Rural clinics and survey crews need to send boxed supplies across ground that a vehicle cannot cross quickly. They need a hexacopter cargo drone that one person can take from a van, make ready by hand and send off. The pilot must see the landing place before touching down. The aircraft travels upright in an existing van bay. Stowing it and changing its battery must need no tools and leave no loose fasteners. It lands on rough pads, in dust and wind.

The maker is a small machining and sheet-metal shop with plastic printing and hand assembly. It cannot laminate composites. Dedicated moulds or profiles are justified only for shapes that repeat several times in each aircraft.

| Need | Target or limit |
|---|---|
| Yearly volume | 60 aircraft |
| Payload | 6 kg |
| Stiff box to be carried | 140 × 210 × 80 mm |
| Hover with 4 kg | 15 minutes, with a fifth of the charge left |
| Mass ready to fly, without load | at most 15 kg |
| Full thrust | at least twice the loaded weight |
| One motor lost | remaining thrust still exceeds the loaded weight |
| Width in flight, over the propellers | at most 2.0 m |
| Van bay, width × length × height | 750 × 750 × 800 mm |
| Hard landing, fully loaded | 2 m/s with no lasting bend |
| Camera view | straight down to 20° above level, and 130° to either side |
| Air temperature | −20 to 50 °C |

# The design

**Lift inside two metres**

At the limits of the brief the aircraft weighs 15 + 6 = 21 kg, or 206 N, so full thrust must reach 412 N. Six rotors of 70 N each, on arms that rise outward by 8.5°, give 6 × 70 × cos 8.5° = 415 N.

Four rotors of that size give only 277 N. Four larger ones could lift enough, but losing one leaves no balanced set. With six, I can shut down the rotor opposite the dead one. Four remain, two turning each way, with 277 N. Eight 560 mm propellers with 40 mm between tips would need a circle about 2.13 m wide. Six it is.

The rotor axes stand nearly 600 mm from the centre at blade height. That leaves about 39 mm between neighbouring discs and a width of 1.75 m.

My mass budget is 12 kg empty, so 18 kg loaded. Loaded hover takes about 2,400 W, or 400 W a rotor. At 3,700 rpm (387 rad/s) that is at most 1.03 N·m, or about 0.9 after losses, against a motor rated at 1.2 N·m. Torque grows with the square of speed, so at 5,500 rpm it is about 2.0 N·m, against a peak of 2.2. The propeller sits directly on the motor, with no reducer. A 10 mm shaft runs in two 6900 bearings; the lower one takes the thrust, and a 50 N wave spring preloads the pair.

**Getting it into the van bay**

From hinge to lamp an arm is 493 mm long. Folded upward, it would end about 1,100 mm above the floor. Swung flat through 90°, it would reach 523 mm from the centre and fill a circle of over a metre. Arms that unplug would leave six loose pieces and six power joints to wear. So the arms fold down. This sets the height of the body: with the belly at 570 mm, the lamps hang about 100 mm above the floor.

Folded, neighbouring propeller hubs are only about 325 mm apart, so rigid 560 mm propellers would cross, and turned upright they would hit the floor. Each blade therefore turns on its own pivot and lies back along the arm.

The arm hinge sits below the tube's axis, so that lift closes the joint. A rotor's 70 N at 441 mm makes 31 N·m. The top of the end faces and the pin, about 31 mm apart, carry it as a pair of 1 kN forces. In double shear the 4 mm pin sees 1,000 / (2 × 12.6) = 40 MPa. A collar on an M42 × 2 thread, turned by hand, has to hold the joint shut when there is no lift and when a landing throws the arm down. Three turns free it, and it slides back but stays on the arm. The hanging arm rests its collar in a rubber saddle. There is no latch, so the arms can swing in a moving van; a strap round them, closed by hand, has yet to be drawn.

The arm is a 30 × 1 mm tube of 6061. Where it leaves the knuckle it carries 70 N × 390 mm = 27 N·m on a 639 mm³ section, which is 43 MPa. Its end rises about 2 mm. Strength is ample there, as even a hard landing's 114 N·m makes 178 MPa against 276; the tube also has to hold the motor steady and pass the leads.

**Where the battery and the box go**

The battery is a 43.2 V, 15 Ah pack of 75 × 302 × 62 mm. Hung under the body, it would take 62 mm of the space that the box needs. I put it inside the hub, between two 2 mm plates held 64 mm apart by six root blocks. It slides in from the tail through a printed bay. Two captive thumb screws close the tail cover, and the main plug goes in last through its window.

The pack needs air. Belly slots of 41 cm² beside it and gills of 38 cm² in the side covers let air pass its flanks. I estimate a rise of up to 18 K, so 68 °C on the hottest day, against the cells' 80 °C. Bare aluminium that hot burns a hand, so the pack comes with a webbing handle, a loop about 130 mm long that lies folded in its grip behind the tail cover.

The box lies on a 2.5 mm tray between two printed hangers, strapped down through slots. It has 154 × 238 mm of floor. A box 140 mm wide has 89 mm of height below the leg sockets.

**Long legs and a hard landing**

Touching down at 2 m/s, 18 kg brings ½ × 18 × 2² = 36 J. Foam feet, skids and legs bend together first. At about 750 N a foot, flat soles on the skid joints meet the floor, which spares the skids. I estimate that each leg then peaks at 1,190 N.

The legs lean by 19.5°, with braces 281 mm up, so that force acts 92 mm outboard of the brace: 110 N·m. On an 18 × 1.5 mm tube (296 mm³) this is 371 MPa, plus 14 from compression. 7075 yields at 503 MPa and 6061 at 276, so the legs are 7075. A 1 mm wall would exceed 510 MPa. The bottom plate is 7075 too, because the leg sockets bend it. The braces are 15 mm tube, with M4 bolts at their joints so that their pull does not rely on friction.

The same landing presses the load onto the tray with 6 kg × (4 × 1,190 / 18) = 1.6 kN. Spread over 140 mm, that bends the tray to about 245 MPa at its most slotted line. A 2 mm sheet would take a set.

**Seeing the ground**

The camera sits in a 70 mm ball below the tray, its centre 352 mm above the floor. Three bought hollow-shaft motors turn it in pan, roll and tilt, each rated at 0.05 N·m. If 0.15 kg sits 10 mm off an axis, it asks 0.015 N·m. For pan, 0.2 kg at 40 mm brought to 90°/s in 0.1 s asks 0.005 N·m. Four silicone dampers carry the set. Printed stops protect the leads, which run through the shafts.

**Making sixty a year**

Plates, tray and propeller hubs are laser cut. Root blocks, motor mounts and controller cradles are sawn from aluminium profiles and milled, since each shape repeats six times. Spigots, collars, motor bases and bells are turned. Covers, canopy, pack bay, skid and brace joints and camera shells are printed in PA12, which needs no moulds.

The blades earn moulds: six of each hand go on every aircraft, and their twisted section is slow to machine. They are glass-filled nylon over an aluminium liner. I estimate a pull of 1,450 N a blade at full speed. A steel bush carries it, held in both the hub and the cap above.

I buy motor kits, controllers, pack, radio, navigation, bearings and plugs.

**Leads through a fold**

The main leads run side by side with half a twist, to limit their field at the compass. A distribution board feeds each arm through a 40 A fuse. Each arm's power pair and signal pair pass the hollow hinge joint and hang in a loop in the hub, which pays out as the arm folds. A printed guide keeps them off the cross bolt.

**Building and servicing**

Skids, legs and braces come first, then the bottom plate, tray and camera. The finished arms go on, then the pack bay, top plate and side covers. Electronics and canopy follow, then the balanced propellers, and last the pack. The satellite antenna overhangs the canopy, so its one set screw comes out first; then four screws free the canopy. Four free each controller cover.

**Check against the brief**

- Yearly volume, 60: met by process choice; only repeated shapes need moulds or profiles.
- Payload, 6 kg: met in thrust; the tray and its hanger inserts are to be tested in the landing drop.
- Box: met, with 154 × 238 mm of floor and 89 mm of height.
- Hover with 4 kg: to be tested in mild air, and missed on paper in the hottest. 648 Wh × 0.8 / 2,050 W = 15.2 minutes, on the 12 kg budget. Thinner air at 50 °C asks about 6% more power: 14.3 minutes, so the pack must grow. At 15 kg even the larger one gives 14.8, so mass must be saved too.
- Mass: to be weighed. The budget is 12 kg, but the aluminium plates and tubes could bring it to 13.8 kg. That is within 15 kg, yet hover with 4 kg would drop to about 13 minutes and miss its target. Above 12.1 kg the pack must grow to 48 cells even in mild air: 864 Wh × 0.8 / 2,650 W = 15.6 minutes even at 15 kg. That adds 0.9 kg, and 0.2 kg more for 19 mm of hub height: 14.9 kg. Stronger locks and legs could then take it past 15 kg, so their mass must be saved elsewhere.
- Thrust: met at 12 kg empty on the motor and propeller ratings, 415 N against 177 N, or 2.3 times. It is 2.1 times at 13.8 kg and 2.0 times at 15 kg, too close to call met until a rotor's thrust is measured. At 50 °C the same speed gives about 370 N, only 1.9 times at 13.8 kg: a miss. For 15 kg the rotors must then reach about 5,800 rpm, and motors and blades be worked out for it.
- One motor lost: thrust met, 277 N against 177 N, but only for a prompt landing, as each of the four motors then gives about 1.35 N·m against its rated 1.2, or 1.57 N·m at 15 kg empty. Control in that state is to be tested.
- Width in flight: met, 1.75 m.
- Van bay: met, about 670 × 610 × 706 mm with the blades laid along the arms, or 725 mm high with the larger pack.
- No tools or loose fasteners: met; collars and thumb screws are captive. One person's lift from the van is to be tried.
- Hard landing: missed on paper at the arm locks, and to be tested elsewhere. A leg may reach 460 MPa at worst, and on a floor that grips, the bottom plate about 345, both against 503. At 13.8 kg empty the leg's margin may be gone. Each arm's lock collar must hold against about 114 N·m (the whole arm's 0.43 kg·m about its hinge × 264 m/s²), nearly three times the 40 I estimate for it, unless a drop test shows that the arm's spring softens the blow. I cannot count on that: the collar's lip and thread and the knuckle's flange must grow to hold it with a margin, and the legs need a thicker wall, at some cost in mass. Thicker legs bend less and stop the aircraft harder, so the load on the locks and the tray's 245 MPa, against 276, must be worked out again with them.
- Camera view: travel met, 90° down, 25° up and 150° to either side. The picture is not clear everywhere: the front brace crosses it at about 52° below level, and the legs do when the camera looks sideways. I ask the buyer whether that will do, as a camera hung below the braces would sit nearer the rocks.
- Temperature: to be tested, the pack at 50 °C above all. Cells give less at −20 °C, so there the pack must go in warm.
- Rough pads, dust and wind: not shown. Touching down on one skid may load its legs beyond 1,190 N, which must be worked out with the thicker legs. Dust can enter the slots and motors; a trial must show whether the slots need mesh. I ask the buyer for a wind speed, to work out drag and tipping.

Other limits remain. The vents are open, so I claim no rain rating. Full thrust draws an estimated 240 A through a 200 A pack fuse, so it is for seconds only. A blown fuse drops the aircraft, so the flight controller is set to cut the draw within 10 s to the 150 A that the main plug bears steadily, leaving about 300 N. The main current may turn the compass by about 3° before correction.

**Arm locks that a hard landing can break**

The model that follows has none of the stronger locks and legs, the faster rotors, the larger pack and the strap for the folded arms. All of these hold up its release, as do the buyer's answers on the camera view and the wind.

design.py (build123d, millimetres) builds the pieces and their assembly, and ends with product, the parts list, where each made piece names the folder of its shop programs. Its other words: bodies: what moves as one, the first standing still; joins: how the copies of a body hold; joints: a tree, each at 0 in the pose drawn; after: joints that move first; holds_by: the pair that keeps a setting, or hand, or load; flexible: thin and springy; stops: copies that meet at the end of a range; springs: their two ends; cables: drawn only; order: each copy with the way it comes from, and how far; show: about six seconds of the product at work; carries: the load of its use; yearly: how many are made in a year; spec: the ratings, loads, sizes and flows of such a product; drives: what moves each axis; tools: tool points with their payload; balances: it walks, flies, swims or balances. Part 1 of 4:

FILE: design.py
"""Hexacopter cargo drone with folding arms, folding propellers, a load tray and a ball camera."""

import functools
import math

from build123d import *



PITCH = {2.5: 0.45, 3: 0.5, 4: 0.7, 5: 0.8, 6: 1.0}  # ISO coarse threads
CLEAR = {2.5: 2.9, 3: 3.4, 4: 4.5, 6: 6.6}  # clearance holes
LEAD_IN = 0.5
GLUE_GAP = 0.06
CLAMP_FIT, BOND_FIT = 0.15, 0.2  # bores over drawn tube, which is up to 0.1 off its size
PRINT_GAP = 0.25

# Hub
PLATE_T = 2
BELLY_Z = 570
FLOOR_Z = BELLY_Z + PLATE_T
HUB_GAP = 64
ROOF_Z = FLOOR_Z + HUB_GAP
DECK_Z = ROOF_Z + PLATE_T
HUB_X, HUB_Y = 102, 158
NOSE_X = 38
CHEEK = (53, 144)
FLANK_Y = 103
SHOULDER_X, SHOULDER_Y, SHOULDER_BLEND = 114, 26.5, 12
COVER_WALL = 2
TAPPING_PILOT, TAPPING_CLEAR = 2.3, 3.2  # for 2.9 screws in nylon
COVER_SCREWS, COVER_BOSS_D, COVER_BOSS_L = [(97, 92), (109, 24)], 8, 10
BAY_PEG, PEG_D, PEG_HOLE, PEG_SLOT = (43, 139.5), 4, 4.6, 7  # the nose's pegs stand in slots, as nylon grows more than the plates
BAY_X, BAY_WALL, BAY_NOTCH, BAY_WINDOW, BAY_WINDOW_Y = 38.5, 2, (52, 50), (38, 48), 28  # the walls are open to the pack's flanks
BAY_POST_X, BAY_POST_D = 43, 8  # props the bottom plate beside each leg
INLET_X, INLET_W, INLETS = 50.5, 15, [(-95, 36), (0, 68), (95, 36)]  # y and length of the belly's air inlets, 41 cm2 beside the pack
GILL, GILL_Y, GILL_PITCH, GILLS = (36, 4.5), 65, 7.5, 6  # air outlets in the side covers, 38 cm2
HOOP_YS, HOOP_L, HOOP_RAMP = (-126, 0, 126), 16, 8
END_SCREW_X, END_SEAT_Y, END_BOSS, END_RIB_X, END_WEB = 44, 153, 11, 26, 2.5
THUMB_L, THUMB_HEAD, THUMB_COLLAR, THUMB_DISC, THUMB_H = 16, 16, 8, 3.5, 9.5  # DIN 464, M4
RETAINER_D, RETAINER_T, INSERT_D, INSERT_L = 7, 0.8, 5, 8
LEAD_SLOT_R, LEAD_SLOT, LEAD_SLOT_CORNER = 90, (24, 18), 6
GROMMET_R, GROMMET_HOLE, GROMMET_ANGLE = 76, 20, 210
CANOPY_SCREW, CANOPY_SEAT = (91, 72), 3
CLINCH_HOLE = 4.2
AERIAL_X, AERIAL_HOLE = 121, 6.5
GIMBAL_PORT, GIMBAL_PORT_D = (-66, -22), 12

# Canopy: heights stand on the deck
CANOPY_WALL, SKIRT = 2, 12
SPINE_X, SPINE_TOP_X, SPINE_CROWN = 53, 43, 4
SPINE_ROWS = [(0, 44.5), (40, 43.5), (80, 38), (120, 27.5), (160, 10)]  # y, height
WING_ROWS = [(45, 105, 5, 17, 35), (104, 105, 3, 11, 25), (122, 100, 2, 7, 19), (148, 55, 1, 4, 9)]  # y, half width, heights of skirt, chine and root
CANOPY_NOSE, CANOPY_RAKE_Y = (39, 159), 104

# Arms: s runs out along the tube from the hub's axis
ARMS, DIHEDRAL, APEX_Z = 6, 8.5, 575.5
BLOCK_S, BLOCK_L, BLOCK_W, BLOCK_FRONT, BLOCK_WALL = 158, 30, 48, 5, 2.5
BLOCK_SCREWS, BLOCK_SCREW_Y, BLOCK_RIB_Y = (5.5, 24.5), 19, 15
BLOCK_TAP = 7.5
PILOT_D, PILOT_L, SPIGOT_BORE = 22, 4, 18
SPIGOT_L, SPIGOT_PLAY = 26, 0.1
SPIGOT_SCREW, SPIGOT_TAP = 10.6, 8.2
HINGE_BACK, HINGE_DROP, HINGE_PIN_D, HINGE_PIN_L, PIN_SPOT_D = 10, 12.3, 4, 24, 6
HEEL_R = 11.5
FORK_W, FORK_L, FORK_TOP, FORK_R = 14.1, 17, -6.8, 2.7
TONGUE_W, TONGUE_R, TONGUE_BLEND = 14, 4.2, 1
FOLD = 90
FOLD_STOP, FOLD_STOP_T, FOLD_STOP_R, FOLD_STOP_TOE, FOLD_POST = (30, 46, 22), 5, 156, 4, (7, 26)  # the block under each root and its post
BUFFER_H, BUFFER_DROP, BUFFER_PLAY = 16, 13.5, 0.5  # a dropped arm (4.8 J) swings 8 degrees into it, with 2.3 kN
COLLAR_SEAL_D, COLLAR_SEAL_CORD, COLLAR_GROOVE, COLLAR_GROOVE_X = 39.9, 1.5, 2, 2  # keeps grit from the thread, and brakes the collar
KNUCKLE_S = BLOCK_S + SPIGOT_L
KNUCKLE_L, KNUCKLE_BORE, KNUCKLE_FLOOR, KNUCKLE_FLANGE, KNUCKLE_END_D = 41, 16, 5, 4, 34.5
# The collar is a union nut: it screws three turns onto the spigot, and its lip draws the knuckle's flange against the spigot's face.
LOCK_D, LOCK_PITCH, LOCK_XS, LOCK_RELIEF, LOCK_TRAVEL = 42, 2, (5, 13), 4, 26  # M42 x 2, hard anodised and sealed with PTFE
CROSS_BOLT_X, CROSS_HOLE, CROSS_FLAT_Y, CROSS_FLAT_L = 35.75, 3.2, 16.5, 9.5
GUIDE_WALL, GUIDE_CONE = 1.2, 12
COLLAR_L, COLLAR_D, COLLAR_GRIP, COLLAR_GAP = 32, 46, 28, 1
COLLAR_MOUTH, COLLAR_BORE, COLLAR_LIP_BORE = 42.3, 38.2, 34.8
LOCK_RUN_OUT = LOCK_PITCH  # the collar's plain mouth covers the last, unfinished turn of the spigot's thread
SPIGOT_D = COLLAR_BORE - SPIGOT_PLAY
TUBE_D, TUBE_WALL = 30, 1
TUBE_S, TIP_S = KNUCKLE_S + KNUCKLE_FLOOR, 652
PORT_S, PORT, PORT_BUSH_L, PORT_BUSH_WALL = 497, (24, 17), 6.5, 1

# Pods: heights stand on the tube's axis
MOTOR_S = 615
MOUNT_FROM, MOUNT_TO = -35, TIP_S - MOTOR_S
MOUNT_D, MOUNT_TOP, TABLE_T, TABLE_Y, NECK_Y, TABLE_CORNER = 37, 20, 3.5, 26, 12, 11
EAR_Y, EAR_Z, EAR_RUN, SLIT = 6, -25, 10, 1.5
PINCH_XS, PINCH_Z = (-17, 19), -21.5
DIMPLE_XS, DIMPLE, DIMPLE_R, DIMPLE_Y = (-21, 2, 25), (15, 14), 5, 16.7
MOTOR_SCREW = (18, 22)
SEAT_D, SEAT_L, SEAT_DEPTH, TABLE_CUT = 28, 1.5, 1.7, 4.5
CRADLE_FROM, CRADLE_TO = 477, 579
CRADLE_Y, RAIL_Y, CRADLE_LOW, CRADLE_TOP, CRADLE_FLOOR, SADDLE_Y = 23.5, 17.5, 9, 17.5, 2, 10
STRAP_SS, STRAP_W, STRAP_D, STRAP_EAR, STRAP_TOP, POD_SCREW_Y = (482, 574), 8, 34.5, 4, 8.4, 20.5
LID_SS, LID_TOP, LID_EAVE, LID_YS, LID_SLOPE, LID_WALL, LID_FOOT = (492, 564), 44, 36, (21.5, 20, 14.5), 13, 1.6, 2.5
LID_RIBS, LID_BLEND = (24, 28, 32), 6
ESC_S, ESC_SIZE = 547, (56, 30, 15)
MR60, MR60_PITCH, PHASE_SOCKET = (21, 12, 8.2), 6.5, (-10, 15.5)  # the motor's plug lies on top of the ESC, 31 mm clear of the motor
PHASE_Z, PHASE_PITCH, PHASE_NOTCH, PHASE_BOW = 27.5, 3.4, 13, 4

# Motor: heights stand on the mount's table
MOTOR_D, BASE_FLOOR, BASE_RIM, RIM_BORE, RIM_NOTCH = 70, 4.5, 11.5, 66, 12
POST_D, POST_FOOT_D, POST_TOP, POST_BORE = 26, 29, 32.5, 19.5
BASE_VENT_Y, BASE_VENT = 23.5, (27, 12)  # air inlets, through the base and the table under it
STATOR_D, STATOR_Z, STATOR_H, SLOTS, POLES = 62, 14, 15, 24, 28
RING_BORE, RING_Z, RING_TOP, AIR_GAP = 66.6, 12.3, 32, 0.4
BELL_UNDER, BELL_EAVE, BELL_TOP, BELL_TOP_D, BELL_BOSS, BELL_BOSS_D = 33.5, 36.5, 39, 64, 42, 31
BELL_LIP, BELL_LIP_BORE, BELL_VENT_R, BELL_VENT_D, BELL_VENT_STEP = 2.5, 63, 22.5, 12, 60
BEARING_BORE, BEARING_D, BEARING_W, BEARING_RING = 10, 22, 6, 13.8  # 6900
BEARING_PRESS, BEARING_SLIDE = 0.022, 0.012  # the outer rings stay tight to 100 C, and are set in retaining compound for 180 C; the shaft slides through the inner rings
PRELOAD_BORE, PRELOAD_D, PRELOAD_H = 10.3, 13.6, 3  # the spring under the bell presses the upper inner ring down with 50 N; the lower bearing takes the thrust
BEARING_ZS = (5, BELL_UNDER - PRELOAD_H - BEARING_W)
SHAFT_END, SHAFT_HEAD_D, SHAFT_HEAD, SHAFT_TAP, SHAFT_PRESS = BEARING_ZS[0], 14, 3, 9, 0.04

# Propeller, 22 x 8 inch
HUB_PLATE_T, HUB_PLATE_W, HUB_PLATE_D, HUB_SCREW_PCD = 5, 21, 32, 22
PIVOT_R, PIVOT_SCREW = 22, 4
BUSH_D, BUSH_L, BUSH_TAP = 7, 11.6, 11.5  # pressed into the hub and seated in the cap, so that both carry the blade's pull
BUSH_SEAT_D, BUSH_PRESS, BUSH_HEAD_D, BUSH_HEAD, BUSH_SPIGOT, CAP_SEAT_D = 7.5, 0.03, 9.5, 1.5, 1, 7.1
CAP_T, CAP_W, CAP_WAIST, CAP_HOLE = 3, 21, 12, 4.2
ROOT_D, ROOT_T = 25, 10
PIVOT_BORE, SLIP_D, SLIP_T, WAVE_D, WAVE_T = 7.2, 18, 0.5, 13, 0.18
WAVE_GAP = BUSH_L - ROOT_T - 2 * SLIP_T
LINER_D, LINER_BORE, LINER_RIDGE = 16, 7.1, 0.5  # moulded in, it spreads the blade's pull of 1.5 kN round the eye
BLADE_ROWS = [  # from the pivot: span, leading edge, trailing edge, pitch angle, thickness, droop; the root runs level, so the spin's pull hardly bends it
    (3, 11.6, -11.6, 0, 4.4, 0), (16, 11.6, -12.5, 5, 4.4, 0.1), (30, 12.5, -16, 12, 4.4, 0.3), (48, 14.5, -21.5, 18, 4.4, 0.3), (72, 17, -27, 19, 4.2, -0.1),
    (100, 18, -29, 16.5, 4, -0.9), (130, 17, -26.5, 13, 3.6, -1.8), (160, 15, -23, 10.5, 3.2, -2.7), (190, 12, -19, 9, 2.8, -3.6),
    (215, 9.5, -16, 8, 2.4, -4.3), (235, 6.5, -14, 7.5, 2, -5), (249, 2.5, -12.5, 7, 1.7, -5.6), (258, -3.5, -10, 7, 1.4, -6)]
BLADE_EDGE, CAMBER = 0.9, 0.035
NECK_EDGE, NECK_L, NECK_BLEND = 3, 72, 1.5  # toward the root the edges grow blunt
BLADE_SWINGS = [(1, -5), (2, 4), (-3, 0), (6, -9), (7, -6), (5, -10)]
BLADE_FOLD_BACK, BLADE_FOLD_AHEAD = 130.5, 144  # until the blade meets a hub screw, or the other blade's root

# Tip lamp: lengths run out from the tube's end
LAMP_D, PLUG_L, PLUG_BORE, LAMP_FLANGE, LAMP_NOSE, LAMP_WALL = 37, 17, 20, 1.5, 8.5, 3.5
LAMP_THREAD, LAMP_PITCH, LAMP_GROOVE, SEAL_D, SEAL_CORD = 32, 1, (2.3, 4.4), 30, 1.5
LAMP_BOARD_D, LAMP_BOARD_T, LAMP_SEAT, LAMP_HOLE = 26, 1, 0.8, 9
LENS_L, LENS_MOUTH, LENS_MOUTH_L, LENS_ROOM, LENS_EYE_D = 13.5, 32.4, 3, 10.5, 18
LENS_FLUTES, FLUTE_D, FLUTE_R, FLUTE_FROM = 12, 5, 20, 4

# Undercarriage
SPLAY, LEG_Y, TRACK = 19.5, 55, 538
LEG_D, BRACE_D, SKID_D = 18, 15, 16
# The gear springs back from 18 kg landing at 2 m/s. Feet, skids and legs give together to 750 N a foot; then the tees' soles touch and the legs take the rest.
LEG_WALL, BRACE_WALL, SKID_WALL = 1.5, 1, 2
FOOT_D, FOOT_L, FOOT_END, FOOT_BLEND, SKID_SPAN = 40, 98, 6, 6, 504
SKID_Z, BRACE_Z = FOOT_D / 2, 281
SOCKET_L, SOCKET_D, SOCKET_FLOOR, SOCKET_FLANGE, FLANGE, FLANGE_SCREW = 56, 23, 8, 12, (35, 30), (12.5, 11)
LUG_X, LUG_Y, LUG_L, LUG_SCREW_X, LUG_BLEND, RIB_X, RIB_R, FLANGE_R = 24, 6, 12, 18.5, 7.5, 12, 3.2, 3
SAW_D, SAW_AT = 50, (30, -46)
TEE_WALL, TEE_GAP, TEE_SLIT, TEE_EAR_T, TEE_EAR_R, TEE_NUT = 2.2, 0.1, 1.2, 11, 4.4, 2.4
SKID_TEE_L, SKID_TEE_H, SKID_TEE_SCREW, LEG_FOOT = 44, 40, (16, 14.5), 10
SOLE_W = 12
BRACE_RING_L, BRACE_TEE_L, BRACE_GAP = 30, 41, 12.5
BRACE_TEE_SCREWS = [(-36, 12.5), (-36, -12.5)]
TIE_XS, TIE_HOLE, TIE_BOSS_D, TIE_BOSS_Y = (0, -22), 4.2, 10, 12  # one bolt through the leg and one through the brace carry its pull of 900 N

# Tray: the load lies flat on it, strapped down through its slots
TRAY_Z, TRAY_X, TRAY_Y, TRAY_TONGUE, TRAY_T = 456, 77, 119, 7, 2.5
SUNK_HEAD_D = 6.72  # ISO 10642, M3
HANGER_T, HANGER_NECK, HANGER_NECK_Z, HANGER_HIP, HANGER_LOW, HANGER_BAR = 10, 38, 503, (110, 490), 451, 9
HANGER_SCREW_Y, TRAY_SCREW_YS, SADDLE_Z, SADDLE_REACH = 25, (-100, 0, 100), 495, 10
TRAY_SLOT, TRAY_GRID, TRAY_SIDE_SLOT, STRAP_SLOT_Y = (22, 5), (20, 50), (64, 61), 101

# Gimbal
DAMPER_D, DAMPER_H, SPACER_L, GIMBAL_SCREW = 12, 18, 15, (34, 35)
GIMBAL_Z = TRAY_Z - SPACER_L - DAMPER_H - PLATE_T
SERVO_D, SERVO_L, SERVO_BORE, SERVO_SCREW = 28, 13, 6, 9.5
CUP_D, CUP_H, CUP_SCREW = 43, 17, 18
BALL_Z, BALL_D, BALL_WALL, BALL_X, BALL_FLAT, BALL_SEAM = 352, 70, 2, 3, 26, 17
BALL_SCREW_Z, BALL_BOSS_D, BALL_BOSS_X, WINDOW_D, WINDOW_T, WINDOW_Y = 24, 22, 36, 24, 1.5, 31
ROLL_Y, ARM_T, PAN_ARM_W, PAN_ARM_T, ROLL_ARM_H, TILT_CUP_D = 41, 4, 14, 8, 16, 33
CAMERA_W, CAMERA_YS, CAMERA_LENS_D, SHELF_T = 24, (-24, -6, 16), 17, 2.5
CAMERA_SCREW, CAP_SEAT, SHELL_PILOT, LEAD_WAY = (7, 5), 1.8, 1.75, 4.2
TILT_X = BALL_X - BALL_FLAT - SERVO_L
PAN_RANGE, ROLL_RANGE, TILT_RANGE = (-150, 150), (-35, 35), (-25, 90)
OVERRUN, SERVO_GAP, CUP_BORE, PAN_DISC_D, TILT_GAP = 5, 0.75, 31, 24.5, 3  # stops lie so far past each range, and save the leads
TILT_LUG, ROLL_STOP, ROLL_STUB = (250, 290), (11, 19), 19

# Mast
MAST_X, MAST_H, MAST_D, MAST_FOOT_D, MAST_BORE, MAST_TAP = -121, 54, 14, 24, 8, 5  # the bore passes a JST-GH plug of four pins
MAST_SCREW_R, MAST_SCREW_ANGLES, MAST_FLAT = 9, (90, 300), 5  # the mast fits one way only, and its flat turns the compass to the nose
MAST_PILOT_D, MAST_PILOT_L = 11.4, 2.5
PUCK_D, PUCK_H, PUCK_SOCKET, PUCK_SCREW_Z, MAST_PIN_D, PUCK_SCREW_L = 62, 14, 7, 4, 12, 12

# Electrics
PACK = (75, 302, 62)  # 36 cells of 21.6 x 70.2 lie across it in three nested layers, 270 x 59; the rest is case, fuse, monitor and socket
PACK_PAD, PAD_Y = (64, 32, 6), PACK[1] / 2 + 4.2
MAIN_PLUG, MAIN_PLUG_IN, MAIN_PLUG_Z, MAIN_LEAD_D, MAIN_POLE_X, DATA_LEAD_D = (30, 34, 16), 14, 22, 6.5, 6.5, 2.5
MAIN_LEAD_X, DATA_LEAD_X = 3.75, 9.3  # plus and minus run side by side, so that their fields cancel at the compass
CLAMP_YS, CLAMP_X, CLAMP_H, CLAMP_SCREW, CLAMP_SQUEEZE = (138, 160), 18, 4.25, (14, 143), 0.2
SENSOR, SENSOR_AT, SENSOR_EYE_Z = (15, 10, 22), (-5.5, 82), 12
TERMINAL_D, TERMINAL_H, TERMINAL_SHANK, TERMINAL_L, TERMINAL_CLEAR = 12.5, 2, 8.2, 4.6, 16
TERMINALS, LUG_ANGLES, LUG_REACH = [(-9.5, 51), (9.5, 51)], (80, 100), 19  # plus, minus
LUG_HOLE, LUG_T, DISC_SPRING_OD, DISC_SPRING_ID, DISC_SPRING_T, DISC_SPRING_L0, DISC_SPRING_H0 = 6.4, 1.6, 12.5, 6.2, 0.7, 1, 0.3
LOOP_R, LOOP_Z, LOOP_ASIDE = 117, 587, 10  # each arm's leads hang in a loop that pays out some 30 mm as it folds
BOARD_HOLE, TERMINAL_HOLE, SENSE_ANGLE = 3.2, 8.3, 150
BOARD_D, BOARD_T, BOARD_Z, BOARD_SCREW = 94, 1.6, DECK_Z + 4, 11
BOARD_TAB, BOARD_TAB_R, BOARD_TAB_SCREW = (18, 60), 3, (0, 35)
XT60_PINS, XT30_PINS, REGULATOR_ANGLES = (32.65, 3.6, 2.7), (35.95, 2.5, 1.9), (270, 330)  # radius, half pitch and hole of the AMASS sockets
XT60, XT30, SOCKET_R = (15.5, 17.2, 8.4), (10, 10, 5.2), 48
AUTOPILOT, DAMPER_AT, CARRIER_T = (44.3, 94.5, 17.3), 44, 1.5
REGULATOR, RADIO, UNIT_Y, SIDE_UNIT = (20, 40, 12), (36, 48, 14), -104, (76, -44)

MID_Z = FLOOR_Z + HUB_GAP / 2
ON_BASE = (Align.CENTER, Align.CENTER, Align.MIN)
X, Y, Z = Vector(1, 0, 0), Vector(0, 1, 0), Vector(0, 0, 1)


def sin(degrees):
    return math.sin(math.radians(degrees))


def cos(degrees):
    return math.cos(math.radians(degrees))


def polar(radius, angle, across=0.0):
    return (radius * cos(angle) - across * sin(angle), radius * sin(angle) + across * cos(angle))


def corners(x, y):
    return [(x, y), (-x, y), (-x, -y), (x, -y)]


def mirrored(half):
    """A closed outline from its half on the +x side."""
    return [*half, *[(-x, y) for x, y in reversed(half) if x]]


def all_round(quarter):
    """A closed outline from its quarter between +x and +y."""
    return mirrored([*[(x, -y) for x, y in reversed(quarter)], *quarter])


def outline(points, plane=Plane.XY, radius=0.0):
    with BuildSketch(plane) as sketch:
        Polygon(*points, align=None)
        if radius:
            fillet(sketch.vertices(), radius)
    return sketch.sketch


def rod(at, way, d, length, mode=Mode.ADD):
    with Locations(Plane(at, z_dir=way)):
        Cylinder(d / 2, length, align=ON_BASE, mode=mode)


def hole(at, way, d, depth):
    rod(at, way, d, depth, Mode.SUBTRACT)


def tapped(at, way, d, depth):
    """A blind thread and the tap drill's hole beyond it."""
    hole(at, way, d, depth)
    hole(at, way, d - PITCH[d], depth + 3 * PITCH[d])


def lead_in(at, way, d):
    """The chamfer at the mouth of a bore."""
    with Locations(Plane(at, z_dir=way)):
        Cone(d / 2 + LEAD_IN, d / 2 - LEAD_IN, 2 * LEAD_IN, align=ON_BASE, mode=Mode.SUBTRACT)


def hexagon(at, way, flats, depth, mode=Mode.SUBTRACT):
    with BuildSketch(Plane(at, z_dir=way)) as sketch:
        RegularPolygon(flats / 2, 6, major_radius=False)
    extrude(sketch.sketch, depth, dir=way, mode=mode)


def sector(plane, radii, angles, height):
    """A part of a ring that stands on the plane."""
    (inner, outer), (start, end) = radii, angles
    with BuildSketch(plane) as sketch:
        Circle(outer)
        Circle(inner, mode=Mode.SUBTRACT)
        Polygon((0, 0), *[polar(2 * outer, start + (end - start) * n / 3) for n in range(4)], align=None, mode=Mode.INTERSECT)
    extrude(sketch.sketch, height, dir=plane.z_dir)


def slab(xs, ys, zs, mode=Mode.ADD):
    with Locations((min(xs), min(ys), min(zs))):
        Box(*[abs(b - a) for a, b in (xs, ys, zs)], align=Align.MIN, mode=mode)


def arm_radius(s, z):
    """How far from the hub's axis the arms' station s lies at height z."""
    return (s - (z - APEX_Z) * sin(DIHEDRAL)) / cos(DIHEDRAL)


def leg_x(z):
    return TRACK / 2 - (z - SKID_Z) * sin(SPLAY) / cos(SPLAY)


def block_screws(z):
    """Radius and offset of the screws in a root block's end at height z."""
    inside = z + math.copysign(BLOCK_TAP / 2, MID_Z - z)
    return [(round(arm_radius(BLOCK_S - back, inside), 1), side * BLOCK_SCREW_Y) for back in BLOCK_SCREWS for side in (1, -1)]


ARM_ANGLES = [k * 360 / ARMS for k in range(ARMS)]
ARM_FRAME = Pos(0, 0, APEX_Z) * Rot(0, -DIHEDRAL, 0)
LEG_L = round((BELLY_Z - SKID_Z) / cos(SPLAY) - SOCKET_FLOOR - LEG_FOOT, 1)
BRACE_L = round(2 * (leg_x(BRACE_Z) - BRACE_GAP), 1)
LEG_TIE = round((BELLY_Z - BRACE_Z) / cos(SPLAY) - SOCKET_FLOOR, 1)
BRACE_TIES = [-TIE_XS[1] - BRACE_GAP, BRACE_L + TIE_XS[1] + BRACE_GAP]
SKID_L = SKID_SPAN - 2 * FOOT_END
HEEL = (SPIGOT_L - HEEL_R, HEEL_R - HINGE_DROP - HINGE_BACK)
PIN_SEAT_D, PIN_EYE_D, PIN_SPOT_Y = HINGE_PIN_D - 0.02, HINGE_PIN_D + 0.03, HINGE_PIN_L / 2 - 1
BASE_VENTS = [(0, BASE_VENT_Y), (0, -BASE_VENT_Y)]
BELL_VENTS = [polar(BELL_VENT_R, angle) for angle in range(0, 360, BELL_VENT_STEP)]
HUB_SCREWS = corners(*polar(HUB_SCREW_PCD / 2, 45))
TRAY_SCREW_X = TRAY_X + TRAY_TONGUE / 2
HANGER_SCREWS = corners(TRAY_X + HANGER_T / 2, HANGER_SCREW_Y)
LEG_SCREWS = [(x + u, y + v) for x, y in corners(leg_x(BELLY_Z), LEG_Y) for u, v in corners(*FLANGE_SCREW)]
BOARD_SCREWS = [*corners(BOARD_SCREW, BOARD_SCREW), BOARD_TAB_SCREW]
MAST_SCREWS = [polar(MAST_SCREW_R, angle) for angle in MAST_SCREW_ANGLES]
GROMMET = polar(GROMMET_R, GROMMET_ANGLE)
CLAMP_SCREWS = corners(*CLAMP_SCREW)[:2]
STANDOFFS = [*BOARD_SCREWS, *CLAMP_SCREWS]  # their heads lie flush in the plate, over the pack
FOLDED_S = KNUCKLE_S - HINGE_BACK + HINGE_DROP - COLLAR_D / 2  # the side of a folded arm's collar
BUFFER_T = arm_radius(FOLDED_S, BELLY_Z - BUFFER_DROP) - FOLD_STOP_R
COLLAR_THREAD = [LOCK_XS[0] + LOCK_RUN_OUT - COLLAR_GAP, LOCK_XS[1] - COLLAR_GAP]
COLLAR_LIP = SPIGOT_L + KNUCKLE_FLANGE - COLLAR_GAP
FOLD_STOP_SCREWS = [(FOLD_STOP_R - r, y) for r, y in block_screws(FLOOR_Z)]
PAN_LUG = (180 - PAN_RANGE[1] - OVERRUN) / 2


# ---------------------------------------------------------------- hub


def plate_outline(z):
    edge = arm_radius(BLOCK_S, z)
    return outline(all_round([(edge, SHOULDER_Y), (SHOULDER_X, SHOULDER_Y), (HUB_X, SHOULDER_Y + SHOULDER_BLEND), (HUB_X, FLANK_Y),
                              polar(edge, 60, -BLOCK_W / 2), polar(edge, 60, BLOCK_W / 2), (NOSE_X, HUB_Y)]), radius=1.5)


def plate_holes(z):
    with BuildSketch() as sketch:
        with Locations(*[polar(r, a, y) for a in ARM_ANGLES for r, y in block_screws(z)]):
            Circle(CLEAR[3] / 2)
        with Locations(*[p for screw in COVER_SCREWS for p in corners(*screw)]):
            Circle(TAPPING_CLEAR / 2)
        with Locations(*corners(*BAY_PEG)[:2]):
            Circle(PEG_HOLE / 2)
        with Locations(*corners(*BAY_PEG)[2:]):
            SlotOverall(PEG_SLOT, PEG_HOLE, rotation=90)
    return sketch.sketch


def make_bottom_plate():
    with BuildPart() as plate:
        extrude(plate_outline(FLOOR_Z), PLATE_T)
        extrude(plate_holes(FLOOR_Z), PLATE_T, mode=Mode.SUBTRACT)
        with BuildSketch():
            with Locations(*LEG_SCREWS, *HANGER_SCREWS):
                Circle(CLEAR[3] / 2)
            with Locations((AERIAL_X, 0), (-AERIAL_X, 0)):
                Circle(AERIAL_HOLE / 2)
            with Locations(GIMBAL_PORT):
                Circle(GIMBAL_PORT_D / 2)
            with GridLocations(30, 68, 2, 4):  # they bare the pack's underside; the webs between them lead its heat into the plate
                RectangleRounded(22, 54, 6)
            for y, length in INLETS:
                with Locations((INLET_X, y), (-INLET_X, y)):
                    RectangleRounded(INLET_W, length, 5)
        extrude(amount=PLATE_T, mode=Mode.SUBTRACT)
    return plate.part


def make_top_plate():
    with BuildPart() as plate:
        extrude(plate_outline(ROOF_Z), PLATE_T)
        extrude(plate_holes(ROOF_Z), PLATE_T, mode=Mode.SUBTRACT)
        with BuildSketch():
            with PolarLocations(LEAD_SLOT_R, ARMS):
                RectangleRounded(*LEAD_SLOT, LEAD_SLOT_CORNER)
            with Locations(GROMMET):
                Circle(GROMMET_HOLE / 2)
            with Locations(*TERMINALS):  # keeps the live terminals off the plate
                Circle(TERMINAL_CLEAR / 2)
            with Locations(*STANDOFFS, *corners(*CANOPY_SCREW)):
                Circle(CLINCH_HOLE / 2)
            with Locations(*corners(DAMPER_AT, DAMPER_AT), *[(MAST_X + x, y) for x, y in MAST_SCREWS]):
                Circle(CLEAR[3] / 2)
            with Locations((MAST_X, 0)):
                Circle(MAST_PILOT_D / 2 + 0.15)
            with Locations(polar(GROMMET_R, -GROMMET_ANGLE)):  # air for the canopy
                Circle(13)
        extrude(amount=PLATE_T, mode=Mode.SUBTRACT)
    return plate.part


def block_section():
    """The extruded channel: a front wall, two flanks and four ribs that take the plates' screws."""
    w, inner = BLOCK_W / 2, BLOCK_W / 2 - BLOCK_WALL
    near, far = BLOCK_SCREWS
    half = [(0, w), (-far, w), (-BLOCK_L, w - 3), (-BLOCK_L, BLOCK_RIB_Y), (4 - far, BLOCK_RIB_Y), (6 - far, inner),
            (-near - 6, inner), (-near - 4, BLOCK_RIB_Y), (-BLOCK_FRONT, BLOCK_RIB_Y)]
    return [*half, *[(x, -y) for x, y in reversed(half)]]


def make_root_block():
    level = (ARM_FRAME * Pos(BLOCK_S, 0, 0)).inverse()
    up = Vector(sin(DIHEDRAL), 0, cos(DIHEDRAL))
    with BuildPart() as block:
        extrude(outline(block_section(), radius=0.6), HUB_GAP, both=True)
        for z, way in ((FLOOR_Z, up), (ROOF_Z, -up)):
            split(bisect_by=Plane((level * Pos(0, 0, z)).position, z_dir=way))
            for r, y in block_screws(z):
                tapped((level * Pos(r, y, z)).position, way, 3, BLOCK_TAP)
        hole((0, 0, 0), -X, PILOT_D, BLOCK_FRONT)
        lead_in((0, 0, 0), -X, PILOT_D)
        for y, z in corners(SPIGOT_SCREW, SPIGOT_SCREW):
            hole((0, y, z), -X, CLEAR[4], BLOCK_FRONT)
    return block.part


def hub_end(h):
    """The nose, or turned round the tail: a shell round the pack's end, h above and below the hub's middle."""
    x, y = CHEEK
    with BuildPart() as end:
        extrude(outline(mirrored([(NOSE_X, -HUB_Y), (x, -y - 1.5), (x, -y)])), h, both=True)
        extrude(outline(mirrored([(NOSE_X - 0.5, -PAD_Y), (BAY_X, 4 - HUB_Y), (BAY_X, -y)])), HUB_GAP, both=True, mode=Mode.SUBTRACT)
        slab((-x, x), (-HUB_Y, 0.6 - HUB_Y), (HUB_GAP / 2 - SKIRT, HUB_GAP / 2 - SKIRT + 1.2), Mode.SUBTRACT)
    return end.part


def make_pack_bay():
    """The nose, and behind it two walls with three hoops that hold the pack sideways and down; it slides in from the tail"""
    h, end, side, roof = HUB_GAP / 2, CHEEK[1], PACK[0] / 2 + PRINT_GAP, PACK[2] + PRINT_GAP - HUB_GAP / 2
    with BuildPart() as bay:
        for hand in (1, -1):
            slab((hand * BAY_X, hand * (BAY_X + BAY_WALL)), (-end, end), (-h, h))
        with BuildSketch(Plane.YZ):
            with Locations((BAY_WINDOW_Y, 0), (-BAY_WINDOW_Y, 0)):
                RectangleRounded(*BAY_WINDOW, 6)
            with Locations((LEAD_SLOT_R, h), (-LEAD_SLOT_R, h)):
                RectangleRounded(BAY_NOTCH[0], 2 * BAY_NOTCH[1], 6)
        extrude(amount=HUB_X, both=True, mode=Mode.SUBTRACT)
        for y in HOOP_YS:
            front, back = y - HOOP_L / 2, y + HOOP_L / 2
            extrude(outline([(front, h), (front, roof), (back - HOOP_RAMP, roof), (back, h - 0.8), (back, h)], Plane.YZ), BAY_X, both=True)
            for hand in (1, -1):
                extrude(outline([(hand * BAY_X, front), (hand * side, front), (hand * side, back - HOOP_RAMP), (hand * BAY_X, back)]), h, both=True)
        add(hub_end(h))
        for x, y in corners(BAY_POST_X, LEG_Y):
            rod((x, y, -h), Z, BAY_POST_D, HUB_GAP)
        for x, y in corners(*BAY_PEG):
            rod((x, y, -h), Z, 7, HUB_GAP)
            rod((x, y, -h - PLATE_T), Z, PEG_D, HUB_GAP + 2 * PLATE_T)
        for hand in (1, -1):
            slab((hand * BAY_X, hand * (END_SCREW_X + END_BOSS / 2)), (end - INSERT_L - 1, end), (-END_BOSS / 2, END_BOSS / 2))
            hole((hand * END_SCREW_X, end, 0), -Y, INSERT_D, INSERT_L + 1)
    return bay.part


def side_cover(hand):
    """Shuts the hub's flank between a side arm and its neighbour, and draws out between them."""
    w, t, h = HUB_X, COVER_WALL, HUB_GAP / 2
    start, reach = 140, BLOCK_W / 2 + PRINT_GAP
    path = [polar(start, 60, -reach), (w, FLANK_Y - 1), (w, SHOULDER_Y + SHOULDER_BLEND), (SHOULDER_X, SHOULDER_Y), (start, SHOULDER_Y),
            (start, SHOULDER_Y - t), (SHOULDER_X - 1, SHOULDER_Y - t), (w - t, SHOULDER_Y + SHOULDER_BLEND - 1), (w - t, FLANK_Y - 2), polar(start - t, 60, -reach)]
    with BuildPart() as cover:
        extrude(outline([(x, hand * y) for x, y in path]), h, both=True)
        with BuildSketch(Plane.YZ.offset(w)):
            with Locations((hand * GILL_Y, 0)), GridLocations(GILL_PITCH, 0, GILLS, 1):
                SlotOverall(*GILL, rotation=90)
        extrude(amount=-t, mode=Mode.SUBTRACT)
        for x, y in COVER_SCREWS:
            for end in (1, -1):
                rod((x, hand * y, end * h), -end * Z, COVER_BOSS_D, COVER_BOSS_L)
                hole((x, hand * y, end * h), -end * Z, TAPPING_PILOT, COVER_BOSS_L)
    return cover.part


def make_side_cover_left():
    return side_cover(-1)


def make_side_cover_right():
    return side_cover(1)


def make_end_cover():
    """The tail: it presses the pack onto its pad, and comes off only once the main plug is out of its window"""
    y, h = CHEEK[1], HUB_GAP / 2 - PRINT_GAP
    with BuildPart() as cover:
        add(hub_end(h))
        with BuildSketch(Plane.XZ):
            with Locations((0, MAIN_PLUG_Z - HUB_GAP / 2)):
                RectangleRounded(MAIN_PLUG[0] + 2, MAIN_PLUG[2] + 2, 3)
        extrude(amount=HUB_Y, mode=Mode.SUBTRACT)
        for side in (1, -1):
            slab((side * (END_RIB_X - 1.5), side * (END_RIB_X + 1.5)), (-PAD_Y, -PACK[1] / 2), (-h, h))
            slab((side * BAY_X, side * (END_SCREW_X + END_BOSS / 2)), (-y, -END_SEAT_Y), (-END_BOSS / 2, END_BOSS / 2))
            hole((side * END_SCREW_X, -y, 0), -Y, CLEAR[4], HUB_Y - y)
            hole((side * END_SCREW_X, -y, 0), -Y, RETAINER_D + 0.6, END_SEAT_Y - END_WEB - y)
            hole((side * END_SCREW_X, -END_SEAT_Y, 0), -Y, THUMB_COLLAR + 0.6, HUB_Y - y)
    return cover.part


def make_lead_clamp():
    """One half of the block that grips the main leads and lifts them off the deck's edge"""
    front, back = CLAMP_YS
    with BuildPart() as clamp:
        slab((-CLAMP_X, CLAMP_X), CLAMP_YS, (0, -CLAMP_H))
        for x, d in ((MAIN_LEAD_X, MAIN_LEAD_D), (DATA_LEAD_X, DATA_LEAD_D)):
            for side in (1, -1):
                hole((side * x, front, 0), Y, d - CLAMP_SQUEEZE, back - front)
        for x, y in CLAMP_SCREWS:
            hole((x, y, 0), -Z, CLINCH_HOLE + PRINT_GAP, CLAMP_H)
    return clamp.part


def make_pack_pad():
    with BuildPart() as pad:
        Box(*PACK_PAD, align=ON_BASE)
    return pad.part


@functools.cache
def canopy_body(wall):
    """The spine and the two wings beside it, less a wall's thickness."""
    low = -SKIRT - wall
    spine, wings = [], []
    for y, h in [*[(-y, h) for y, h in reversed(SPINE_ROWS[1:])], *SPINE_ROWS]:
        top, lean = h - wall, min(h / SPINE_ROWS[0][1] + 0.3, 1)
        shoulder = SPINE_X - (SPINE_X - SPINE_TOP_X) * lean - wall * 0.7
        with BuildSketch(Plane.XZ.offset(-y)) as section:
            with BuildLine():
                Polyline((-shoulder, top - SPINE_CROWN), (wall - SPINE_X - 4, low), (SPINE_X + 4 - wall, low), (shoulder, top - SPINE_CROWN))
                ThreePointArc((shoulder, top - SPINE_CROWN), (0, top), (-shoulder, top - SPINE_CROWN))
            make_face()
            fillet(section.vertices().group_by(Axis.Y)[-1], 7 - wall)
        spine.append(section.sketch)
    for y, w, skirt, chine, root in [*[(-r[0], *r[1:]) for r in reversed(WING_ROWS)], *WING_ROWS]:
        w -= wall * 0.9
        half = [(w, low), (w, skirt - wall * 0.3), (w - 7, chine - wall), (SPINE_TOP_X - 8, root - wall)]
        wings.append(outline(mirrored(half), Plane.XZ.offset(math.copysign(wall * 0.75, y) - y)))
    nose_x, nose_y = CANOPY_NOSE
    with BuildPart() as body:
        loft(spine)
        extrude(outline(all_round([(HUB_X, CANOPY_RAKE_Y - wall * 1.3), (nose_x - wall * 0.4, nose_y - wall)])), HUB_GAP, both=True, mode=Mode.INTERSECT)
        loft(wings, ruled=True)
    return body.part


def make_canopy():
    with BuildPart() as canopy:
        add(canopy_body(0))
        add(canopy_body(CANOPY_WALL), mode=Mode.SUBTRACT)
        slab((-CHEEK[0] - 6, CHEEK[0] + 6), (-2 * HUB_Y, 2 * HUB_Y), (0, -2 * SKIRT), Mode.SUBTRACT)
        slab((-2 * HUB_X, 2 * HUB_X), (-SHOULDER_Y - SHOULDER_BLEND, SHOULDER_Y + SHOULDER_BLEND), (0, -2 * SKIRT), Mode.SUBTRACT)
        slab((-CLAMP_X - 0.5, CLAMP_X + 0.5), (CANOPY_NOSE[1] - 4, 2 * HUB_Y), (0, HUB_GAP), Mode.SUBTRACT)  # way out for the main leads
        for x, y in corners(*CANOPY_SCREW):
            with Locations((x, y, 0)):
                post = Cylinder(5, HUB_GAP, align=ON_BASE, mode=Mode.PRIVATE)
            add(post & canopy_body(CANOPY_WALL / 2))
            hole((x, y, 0), Z, CLEAR[3], HUB_GAP)
            hole((x, y, CANOPY_SEAT), Z, 6.4, HUB_GAP)
    return canopy.part


def mast_profile():
    r, foot, pin, top = MAST_D / 2, MAST_FOOT_D / 2, MAST_PIN_D / 2 - GLUE_GAP / 2, MAST_H + PUCK_SOCKET
    bore, pilot, c = MAST_BORE / 2, MAST_PILOT_D / 2, 0.4
    return [(bore + c, -MAST_PILOT_L), (pilot - c, -MAST_PILOT_L), (pilot, c - MAST_PILOT_L), (pilot, 0), (foot - LEAD_IN, 0), (foot, LEAD_IN), (foot, 5),
            (r + 1.5, 14), (r, 30), (r, MAST_H), (pin, MAST_H), (pin, top - LEAD_IN), (pin - LEAD_IN, top), (bore, top), (bore, c - MAST_PILOT_L)]


def make_mast():
    with BuildPart() as mast:
        revolve(outline(mast_profile(), Plane.XZ))
        slab((-MAST_D, MAST_D), (-MAST_FLAT, -MAST_D), (MAST_H, MAST_H + PUCK_SOCKET), Mode.SUBTRACT)
        for x, y in MAST_SCREWS:
            tapped((x, y, 0), Z, 3, MAST_TAP)
    return mast.part


def make_controller_plate():
    with BuildPart() as plate:
        with BuildSketch():
            RectangleRounded(AUTOPILOT[0] - 4, AUTOPILOT[1] - 14, 6)
            for turn in (45, -45):
                SlotCenterToCenter(2 * math.hypot(DAMPER_AT, DAMPER_AT), DAMPER_D, rotation=turn)
            with Locations(*corners(DAMPER_AT, DAMPER_AT)):
                Circle(CLEAR[3] / 2, mode=Mode.SUBTRACT)
            Circle(12, mode=Mode.SUBTRACT)
        extrude(amount=CARRIER_T)
    return plate.part


def board_outline():
    """A disc, with a tab for the two main terminals."""
    half, reach = BOARD_TAB
    with BuildSketch() as sketch:
        Circle(BOARD_D / 2)
        Rectangle(2 * half, reach, align=(Align.CENTER, Align.MIN))
        fillet(sketch.vertices().filter_by(lambda v: v.Y > half), BOARD_TAB_R)
    return sketch.sketch


def make_power_board():
    with BuildPart() as board:
        with BuildSketch():
            add(board_outline())
            with Locations(*BOARD_SCREWS):
                Circle(BOARD_HOLE / 2, mode=Mode.SUBTRACT)
            with Locations(*TERMINALS):
                Circle(TERMINAL_HOLE / 2, mode=Mode.SUBTRACT)
            for (radius, half, d), angles in ((XT60_PINS, ARM_ANGLES), (XT30_PINS, REGULATOR_ANGLES)):
                with Locations(*[polar(radius, angle, side * half) for angle in angles for side in (1, -1)]):
                    Circle(d / 2, mode=Mode.SUBTRACT)
        extrude(amount=BOARD_T)
    return board.part


# ---------------------------------------------------------------- arms


def spigot_profile():
    bore, pilot, thread, barrel, c = SPIGOT_BORE / 2, PILOT_D / 2 - 0.02, LOCK_D / 2, SPIGOT_D / 2, LEAD_IN
    return [(-PILOT_L, bore + c), (-PILOT_L, pilot - c), (c - PILOT_L, pilot), (0, pilot), (0, thread - c), (c, thread), (LOCK_XS[1], thread),
            (LOCK_XS[1] + LOCK_PITCH, barrel), (SPIGOT_L - 1, barrel), (SPIGOT_L, barrel - 0.6), (SPIGOT_L, bore + 1), (SPIGOT_L - 1, bore), (c - PILOT_L, bore)]


def make_root_spigot():
    pivot = SPIGOT_L - HINGE_BACK
    with BuildPart() as spigot:
        revolve(outline(spigot_profile()), Axis.X)
        with BuildSketch():
            with Locations((COLLAR_GROOVE_X, COLLAR_SEAL_D / 2)):
                Rectangle(COLLAR_GROOVE, 2 * COLLAR_SEAL_CORD, align=Align.MIN)
        revolve(axis=Axis.X, mode=Mode.SUBTRACT)
        with BuildSketch(Plane.XY.offset(FORK_TOP)):
            with Locations((SPIGOT_L, 0)):
                RectangleRounded(2 * FORK_L, FORK_W, FORK_R)
        extrude(amount=-LOCK_D, mode=Mode.SUBTRACT)
        with BuildSketch(Plane.XZ):  # the heel that the knuckle swings round; folded, it stays clear of the barrel
            with Locations(HEEL):
                Rectangle(2 * HEEL_R, 2 * HEEL_R, align=(Align.MIN, Align.MAX))
                Circle(HEEL_R, mode=Mode.SUBTRACT)
        extrude(amount=LOCK_D, both=True, mode=Mode.SUBTRACT)
        hole((pivot, -LOCK_D / 2, -HINGE_DROP), Y, PIN_SEAT_D, LOCK_D)
        hole((pivot, PIN_SPOT_Y, -HINGE_DROP), Y, PIN_SPOT_D, LOCK_D)
        for y, z in corners(SPIGOT_SCREW, SPIGOT_SCREW):
            tapped((0, y, z), X, 4, SPIGOT_TAP)
    return spigot.part


def knuckle_profile():
    bore, seat, flange, end, c = KNUCKLE_BORE / 2, (TUBE_D + BOND_FIT) / 2, SPIGOT_D / 2, KNUCKLE_END_D / 2, LEAD_IN
    return [(0, bore), (0, flange), (KNUCKLE_FLANGE - 0.3, flange), (KNUCKLE_FLANGE, flange - 0.3), (KNUCKLE_FLANGE, end), (KNUCKLE_L - c, end), (KNUCKLE_L, end - c),
            (KNUCKLE_L, seat + c), (KNUCKLE_L - c, seat), (KNUCKLE_FLOOR, seat), (KNUCKLE_FLOOR, bore)]


def make_arm_knuckle():
    with BuildPart() as knuckle:
        revolve(outline(knuckle_profile()), Axis.X)
        with BuildSketch(Plane.XZ):
            with Locations((-HINGE_BACK, -HINGE_DROP)):
                Circle(TONGUE_R)
                Rectangle(HINGE_BACK, 2 * TONGUE_R, align=(Align.MIN, Align.CENTER))
                Circle(PIN_EYE_D / 2, mode=Mode.SUBTRACT)
            with Locations((0, -HINGE_DROP)):  # the blends at the tongue's root
                Rectangle(TONGUE_BLEND, 2 * (TONGUE_R + TONGUE_BLEND), align=(Align.MAX, Align.CENTER))
            with Locations(*[(-TONGUE_BLEND, side * (TONGUE_R + TONGUE_BLEND) - HINGE_DROP) for side in (1, -1)]):
                Circle(TONGUE_BLEND, mode=Mode.SUBTRACT)
        extrude(amount=TONGUE_W / 2, both=True)
        hole((0, 0, 0), -X, KNUCKLE_BORE, HINGE_BACK)
        for side in (1, -1):
            slab((KNUCKLE_L - CROSS_FLAT_L, KNUCKLE_L), (side * CROSS_FLAT_Y, side * LOCK_D), (-LOCK_D, LOCK_D), Mode.SUBTRACT)
        hole((CROSS_BOLT_X, -KNUCKLE_END_D / 2, 0), Y, CROSS_HOLE, KNUCKLE_END_D)
    return knuckle.part


def make_lead_guide():
    """Lines the knuckle's mouth and sheathes the cross bolt, so that the leads touch no metal"""
    nose, body, w = KNUCKLE_BORE / 2 - 0.1, TUBE_D / 2 - TUBE_WALL - 0.2, GUIDE_WALL
    with BuildPart() as guide:
        with BuildSketch() as section:
            Polygon((0.2, nose - w), (0.2, nose), (KNUCKLE_FLOOR, nose), (KNUCKLE_FLOOR, body), (KNUCKLE_L - LEAD_IN, body), (KNUCKLE_L, body - LEAD_IN), (KNUCKLE_L, body - w),
                    (KNUCKLE_FLOOR + GUIDE_CONE, body - w), (KNUCKLE_FLOOR, nose - w), align=None)
            fillet(section.vertices().group_by(Axis.Y)[0], 1)
        revolve(axis=Axis.X)
        rod((CROSS_BOLT_X, w / 2 - body, 0), Y, CLEAR[3] + 2 * w, 2 * body - w)
        hole((CROSS_BOLT_X, -TUBE_D, 0), Y, CLEAR[3], 2 * TUBE_D)
    return guide.part


def make_fold_stop():
    """Its foot lies along x and its post stands up z, with the buffer's seat at x = 0; it hangs under the root block"""
    (foot, width, drop), (post, face) = FOLD_STOP, FOLD_POST
    with BuildPart() as stop:
        slab((-FOLD_STOP_TOE, foot - FOLD_STOP_TOE), (-width / 2, width / 2), (0, FOLD_STOP_T))
        slab((0, post), (-face / 2, face / 2), (0, drop))
        for x, y in FOLD_STOP_SCREWS:
            hole((x, y, 0), Z, CLEAR[3], FOLD_STOP_T)
    return stop.part

def make_fold_buffer():
    """A saddle that the folded arm's collar lies in over its whole face"""
    r, along = COLLAR_D / 2 + BUFFER_PLAY, Vector(cos(DIHEDRAL), 0, sin(DIHEDRAL))
    with BuildPart() as buffer:
        Box(BUFFER_H, FOLD_POST[1], 2 * BUFFER_T, align=ON_BASE)
        hole(Vector(0, 0, BUFFER_T + r / cos(DIHEDRAL)) - along * BUFFER_H, along, 2 * r, 2 * BUFFER_H)
    return buffer.part


def collar_profile():
    r, mouth, thread, bore, lip, c = COLLAR_D / 2, COLLAR_MOUTH / 2, LOCK_D / 2, COLLAR_BORE / 2, COLLAR_LIP_BORE / 2, LEAD_IN
    start, end = COLLAR_THREAD
    return [(0, mouth + c), (0, r - c), (c, r), (COLLAR_GRIP, r), (COLLAR_L, r - 2.5), (COLLAR_L, lip), (COLLAR_LIP, lip), (COLLAR_LIP, bore), (end + LOCK_RELIEF, bore),
            (end + LOCK_RELIEF, mouth), (end, mouth), (end, thread), (start, thread), (start, mouth), (1, mouth)]


def make_lock_collar():
    with BuildPart() as collar:
        revolve(outline(collar_profile()), Axis.X)
    return collar.part


def tube(d, wall, length):
    with BuildPart() as piece:
        rod((0, 0, 0), X, d, length)
        hole((0, 0, 0), X, d - 2 * wall, length)
    return piece.part


def make_arm_tube():
    with BuildPart() as arm:
        add(tube(TUBE_D, TUBE_WALL, TIP_S - TUBE_S))
        hole((CROSS_BOLT_X - KNUCKLE_FLOOR, -TUBE_D, 0), Y, CROSS_HOLE, 2 * TUBE_D)
        hole((MOTOR_S + DIMPLE_XS[-1] - TUBE_S, -TUBE_D, 0), Y, CROSS_HOLE, 2 * TUBE_D)
        with BuildSketch():
            with Locations((PORT_S - TUBE_S, 0)):
                SlotOverall(*PORT)
        extrude(amount=TUBE_D, mode=Mode.SUBTRACT)
    return arm.part


# ---------------------------------------------------------------- pods


def mount_section():
    """The extruded sleeve with the motor's table above it and the pinch ears below."""
    with BuildSketch() as section:
        Circle(MOUNT_D / 2)
        Polygon(*mirrored([(EAR_Y, EAR_Z), (EAR_Y, 0), (NECK_Y, 0), (NECK_Y, MOUNT_TOP - TABLE_T), (TABLE_Y, MOUNT_TOP - TABLE_T), (TABLE_Y, MOUNT_TOP)]), align=None)
        fillet(section.vertices(), 0.8)
        Circle((TUBE_D + CLAMP_FIT) / 2, mode=Mode.SUBTRACT)
    return section.sketch


def table_outline():
    return mirrored([(TABLE_Y - TABLE_CORNER, MOUNT_FROM), (TABLE_Y, MOUNT_FROM + TABLE_CORNER), (TABLE_Y, -MOUNT_FROM - TABLE_CORNER),
                     (TABLE_Y - TABLE_CORNER - MOUNT_TO - MOUNT_FROM, MOUNT_TO)])


def make_motor_mount():
    with BuildPart() as mount:
        extrude(Plane.YZ.offset(MOUNT_FROM) * mount_section(), MOUNT_TO - MOUNT_FROM)
        with BuildSketch(Plane.XY.offset(MOUNT_TOP)):
            Rectangle(3 * MOUNT_TO, 3 * TABLE_Y)
            Polygon(*[(x, y) for y, x in table_outline()], align=None, mode=Mode.SUBTRACT)
            with Locations(*BASE_VENTS):
                SlotOverall(*BASE_VENT)
        extrude(amount=-TABLE_CUT, mode=Mode.SUBTRACT)
        for side in (1, -1):
            with BuildSketch(Plane.XZ.offset(side * DIMPLE_Y)):
                with Locations(*[(x, 0) for x in DIMPLE_XS]):
                    RectangleRounded(*DIMPLE, DIMPLE_R)
            extrude(amount=side * 3, mode=Mode.SUBTRACT)
        lead_in((MOUNT_FROM, 0, 0), X, TUBE_D + CLAMP_FIT)
        for end, way in ((MOUNT_FROM, 1), (MOUNT_TO, -1)):
            extrude(outline([(end, -MOUNT_D / 2), (end, EAR_Z), (end + way * EAR_RUN, EAR_Z)], Plane.XZ), EAR_Y, both=True, mode=Mode.SUBTRACT)
        slab((MOUNT_FROM, MOUNT_TO), (-SLIT / 2, SLIT / 2), (EAR_Z, 0), Mode.SUBTRACT)
        for x in PINCH_XS:
            hole((x, 0, PINCH_Z), Y, CLEAR[3], EAR_Y)
            hole((x, 0, PINCH_Z), -Y, 3, EAR_Y)
        for x in DIMPLE_XS[::2]:  # sight holes inboard, the locating screws outboard
            hole((x, -MOUNT_D, 0), Y, CROSS_HOLE, 2 * MOUNT_D)
        hole((0, 0, MOUNT_TOP), -Z, SEAT_D, SEAT_DEPTH)
        for x, y in corners(*MOTOR_SCREW):
            hole((x, y, MOUNT_TOP), -Z, CLEAR[3], TABLE_T)
    return mount.part


def base_profile():
    r, seat, post, foot, race, c = MOTOR_D / 2, SEAT_D / 2 - 0.04, (POST_D - GLUE_GAP) / 2, POST_FOOT_D / 2, (BEARING_D - BEARING_PRESS) / 2, 0.4
    low, high = BEARING_ZS[0] + BEARING_W, BEARING_ZS[1]
    return [(race + c, -SEAT_L), (seat - c, -SEAT_L), (seat, c - SEAT_L), (seat, 0), (r - 1, 0), (r, 1), (r, BASE_RIM), (foot, BASE_RIM),
            (foot, STATOR_Z), (post, STATOR_Z), (post, POST_TOP - c), (post - c, POST_TOP), (race + c, POST_TOP), (race, POST_TOP - c),
            (race, high), (POST_BORE / 2, high), (POST_BORE / 2, low), (race, low), (race, c - SEAT_L)]


def make_motor_base():
    with BuildPart() as base:
        revolve(outline(base_profile(), Plane.XZ))
        with BuildSketch(Plane.XY.offset(BASE_FLOOR)):
            Circle(RIM_BORE / 2)
            Rectangle(MOTOR_D, RIM_NOTCH, align=(Align.MAX, Align.CENTER))
            Circle(POST_FOOT_D / 2, mode=Mode.SUBTRACT)
        extrude(amount=BASE_RIM, mode=Mode.SUBTRACT)
        with BuildSketch():
            with Locations(*BASE_VENTS):
                SlotOverall(*BASE_VENT)
        extrude(amount=BASE_FLOOR, mode=Mode.SUBTRACT)
        for x, y in corners(*MOTOR_SCREW):
            hole((x, y, 0), Z, 3, BASE_FLOOR)
    return base.part


def bell_profile():
    r, lip, boss, bore, c = MOTOR_D / 2, (RING_BORE - GLUE_GAP) / 2, BELL_BOSS_D / 2, BEARING_BORE / 2, 0.4
    low = RING_TOP - BELL_LIP
    return [(bore, BELL_UNDER), (BELL_LIP_BORE / 2, BELL_UNDER), (BELL_LIP_BORE / 2, low), (lip - c, low), (lip, low + c), (lip, RING_TOP),
            (r, RING_TOP), (r, BELL_EAVE), (BELL_TOP_D / 2, BELL_TOP), (boss, BELL_TOP), (boss, BELL_BOSS - c), (boss - c, BELL_BOSS),
            (bore + c, BELL_BOSS), (bore, BELL_BOSS - c)]


def make_motor_bell():
    with BuildPart() as bell:
        revolve(outline(bell_profile(), Plane.XZ))
        for x, y in BELL_VENTS:
            hole((x, y, RING_TOP), Z, BELL_VENT_D, BELL_BOSS)
        for x, y in HUB_SCREWS:
            hole((x, y, RING_TOP), Z, 3, BELL_BOSS)
    return bell.part


def shaft_profile():
    r, press, head, top, c = (BEARING_BORE - BEARING_SLIDE) / 2, (BEARING_BORE + SHAFT_PRESS) / 2, SHAFT_HEAD_D / 2 - 0.02, BELL_BOSS + SHAFT_HEAD, LEAD_IN
    return [(0, SHAFT_END), (r - c, SHAFT_END), (r, SHAFT_END + c), (r, BELL_UNDER), (press, BELL_UNDER + c), (press, BELL_BOSS),
            (head, BELL_BOSS), (head, top - c), (head - c, top), (0, top)]


def make_motor_shaft():
    with BuildPart() as shaft:
        revolve(outline(shaft_profile(), Plane.XZ))
        tapped((0, 0, SHAFT_END), Z, 4, SHAFT_TAP)
    return shaft.part


def bush_profile():
    """It stands on the hub's top face, its head under the hub."""
    r, seat, head, top, low, c = BUSH_D / 2, (BUSH_SEAT_D + BUSH_PRESS) / 2, BUSH_HEAD_D / 2, BUSH_L + BUSH_SPIGOT, -HUB_PLATE_T - BUSH_HEAD, 0.3
    return [(0, low), (head - c, low), (head, low + c), (head, -HUB_PLATE_T), (seat, -HUB_PLATE_T), (seat, -1), (r, -0.2), (r, top - c), (r - c, top), (0, top)]


def make_blade_bush():
    with BuildPart() as bush:
        revolve(outline(bush_profile(), Plane.XZ))
        tapped((0, 0, BUSH_L + BUSH_SPIGOT), -Z, PIVOT_SCREW, BUSH_TAP)
    return bush.part


def make_hub_plate():
    with BuildPart() as plate:
        with BuildSketch() as sketch:
            SlotCenterToCenter(2 * PIVOT_R, HUB_PLATE_W)
            Circle(HUB_PLATE_D / 2)
            fillet(sketch.vertices().filter_by(lambda v: 1 < abs(v.X) < PIVOT_R - 1 and abs(v.Y) > 1), 6)
            Circle(SHAFT_HEAD_D / 2, mode=Mode.SUBTRACT)
            with Locations(*HUB_SCREWS):
                Circle(CLEAR[3] / 2, mode=Mode.SUBTRACT)
            with Locations((PIVOT_R, 0), (-PIVOT_R, 0)):
                Circle(BUSH_SEAT_D / 2, mode=Mode.SUBTRACT)
        extrude(amount=HUB_PLATE_T)
    return plate.part


def make_hub_cap():
    with BuildPart() as cap:
        with BuildSketch() as sketch:
            Rectangle(2 * PIVOT_R, CAP_WAIST)
            with Locations((PIVOT_R, 0), (-PIVOT_R, 0)):
                Circle(CAP_W / 2)
            fillet(sketch.vertices().filter_by(lambda v: abs(abs(v.Y) - CAP_WAIST / 2) < 0.01), 8)
            with Locations((PIVOT_R, 0), (-PIVOT_R, 0)):
                Circle(CAP_HOLE / 2, mode=Mode.SUBTRACT)
        extrude(amount=CAP_T)
        for side in (1, -1):
            hole((side * PIVOT_R, 0, 0), Z, CAP_SEAT_D, BUSH_SPIGOT)
    return cap.part
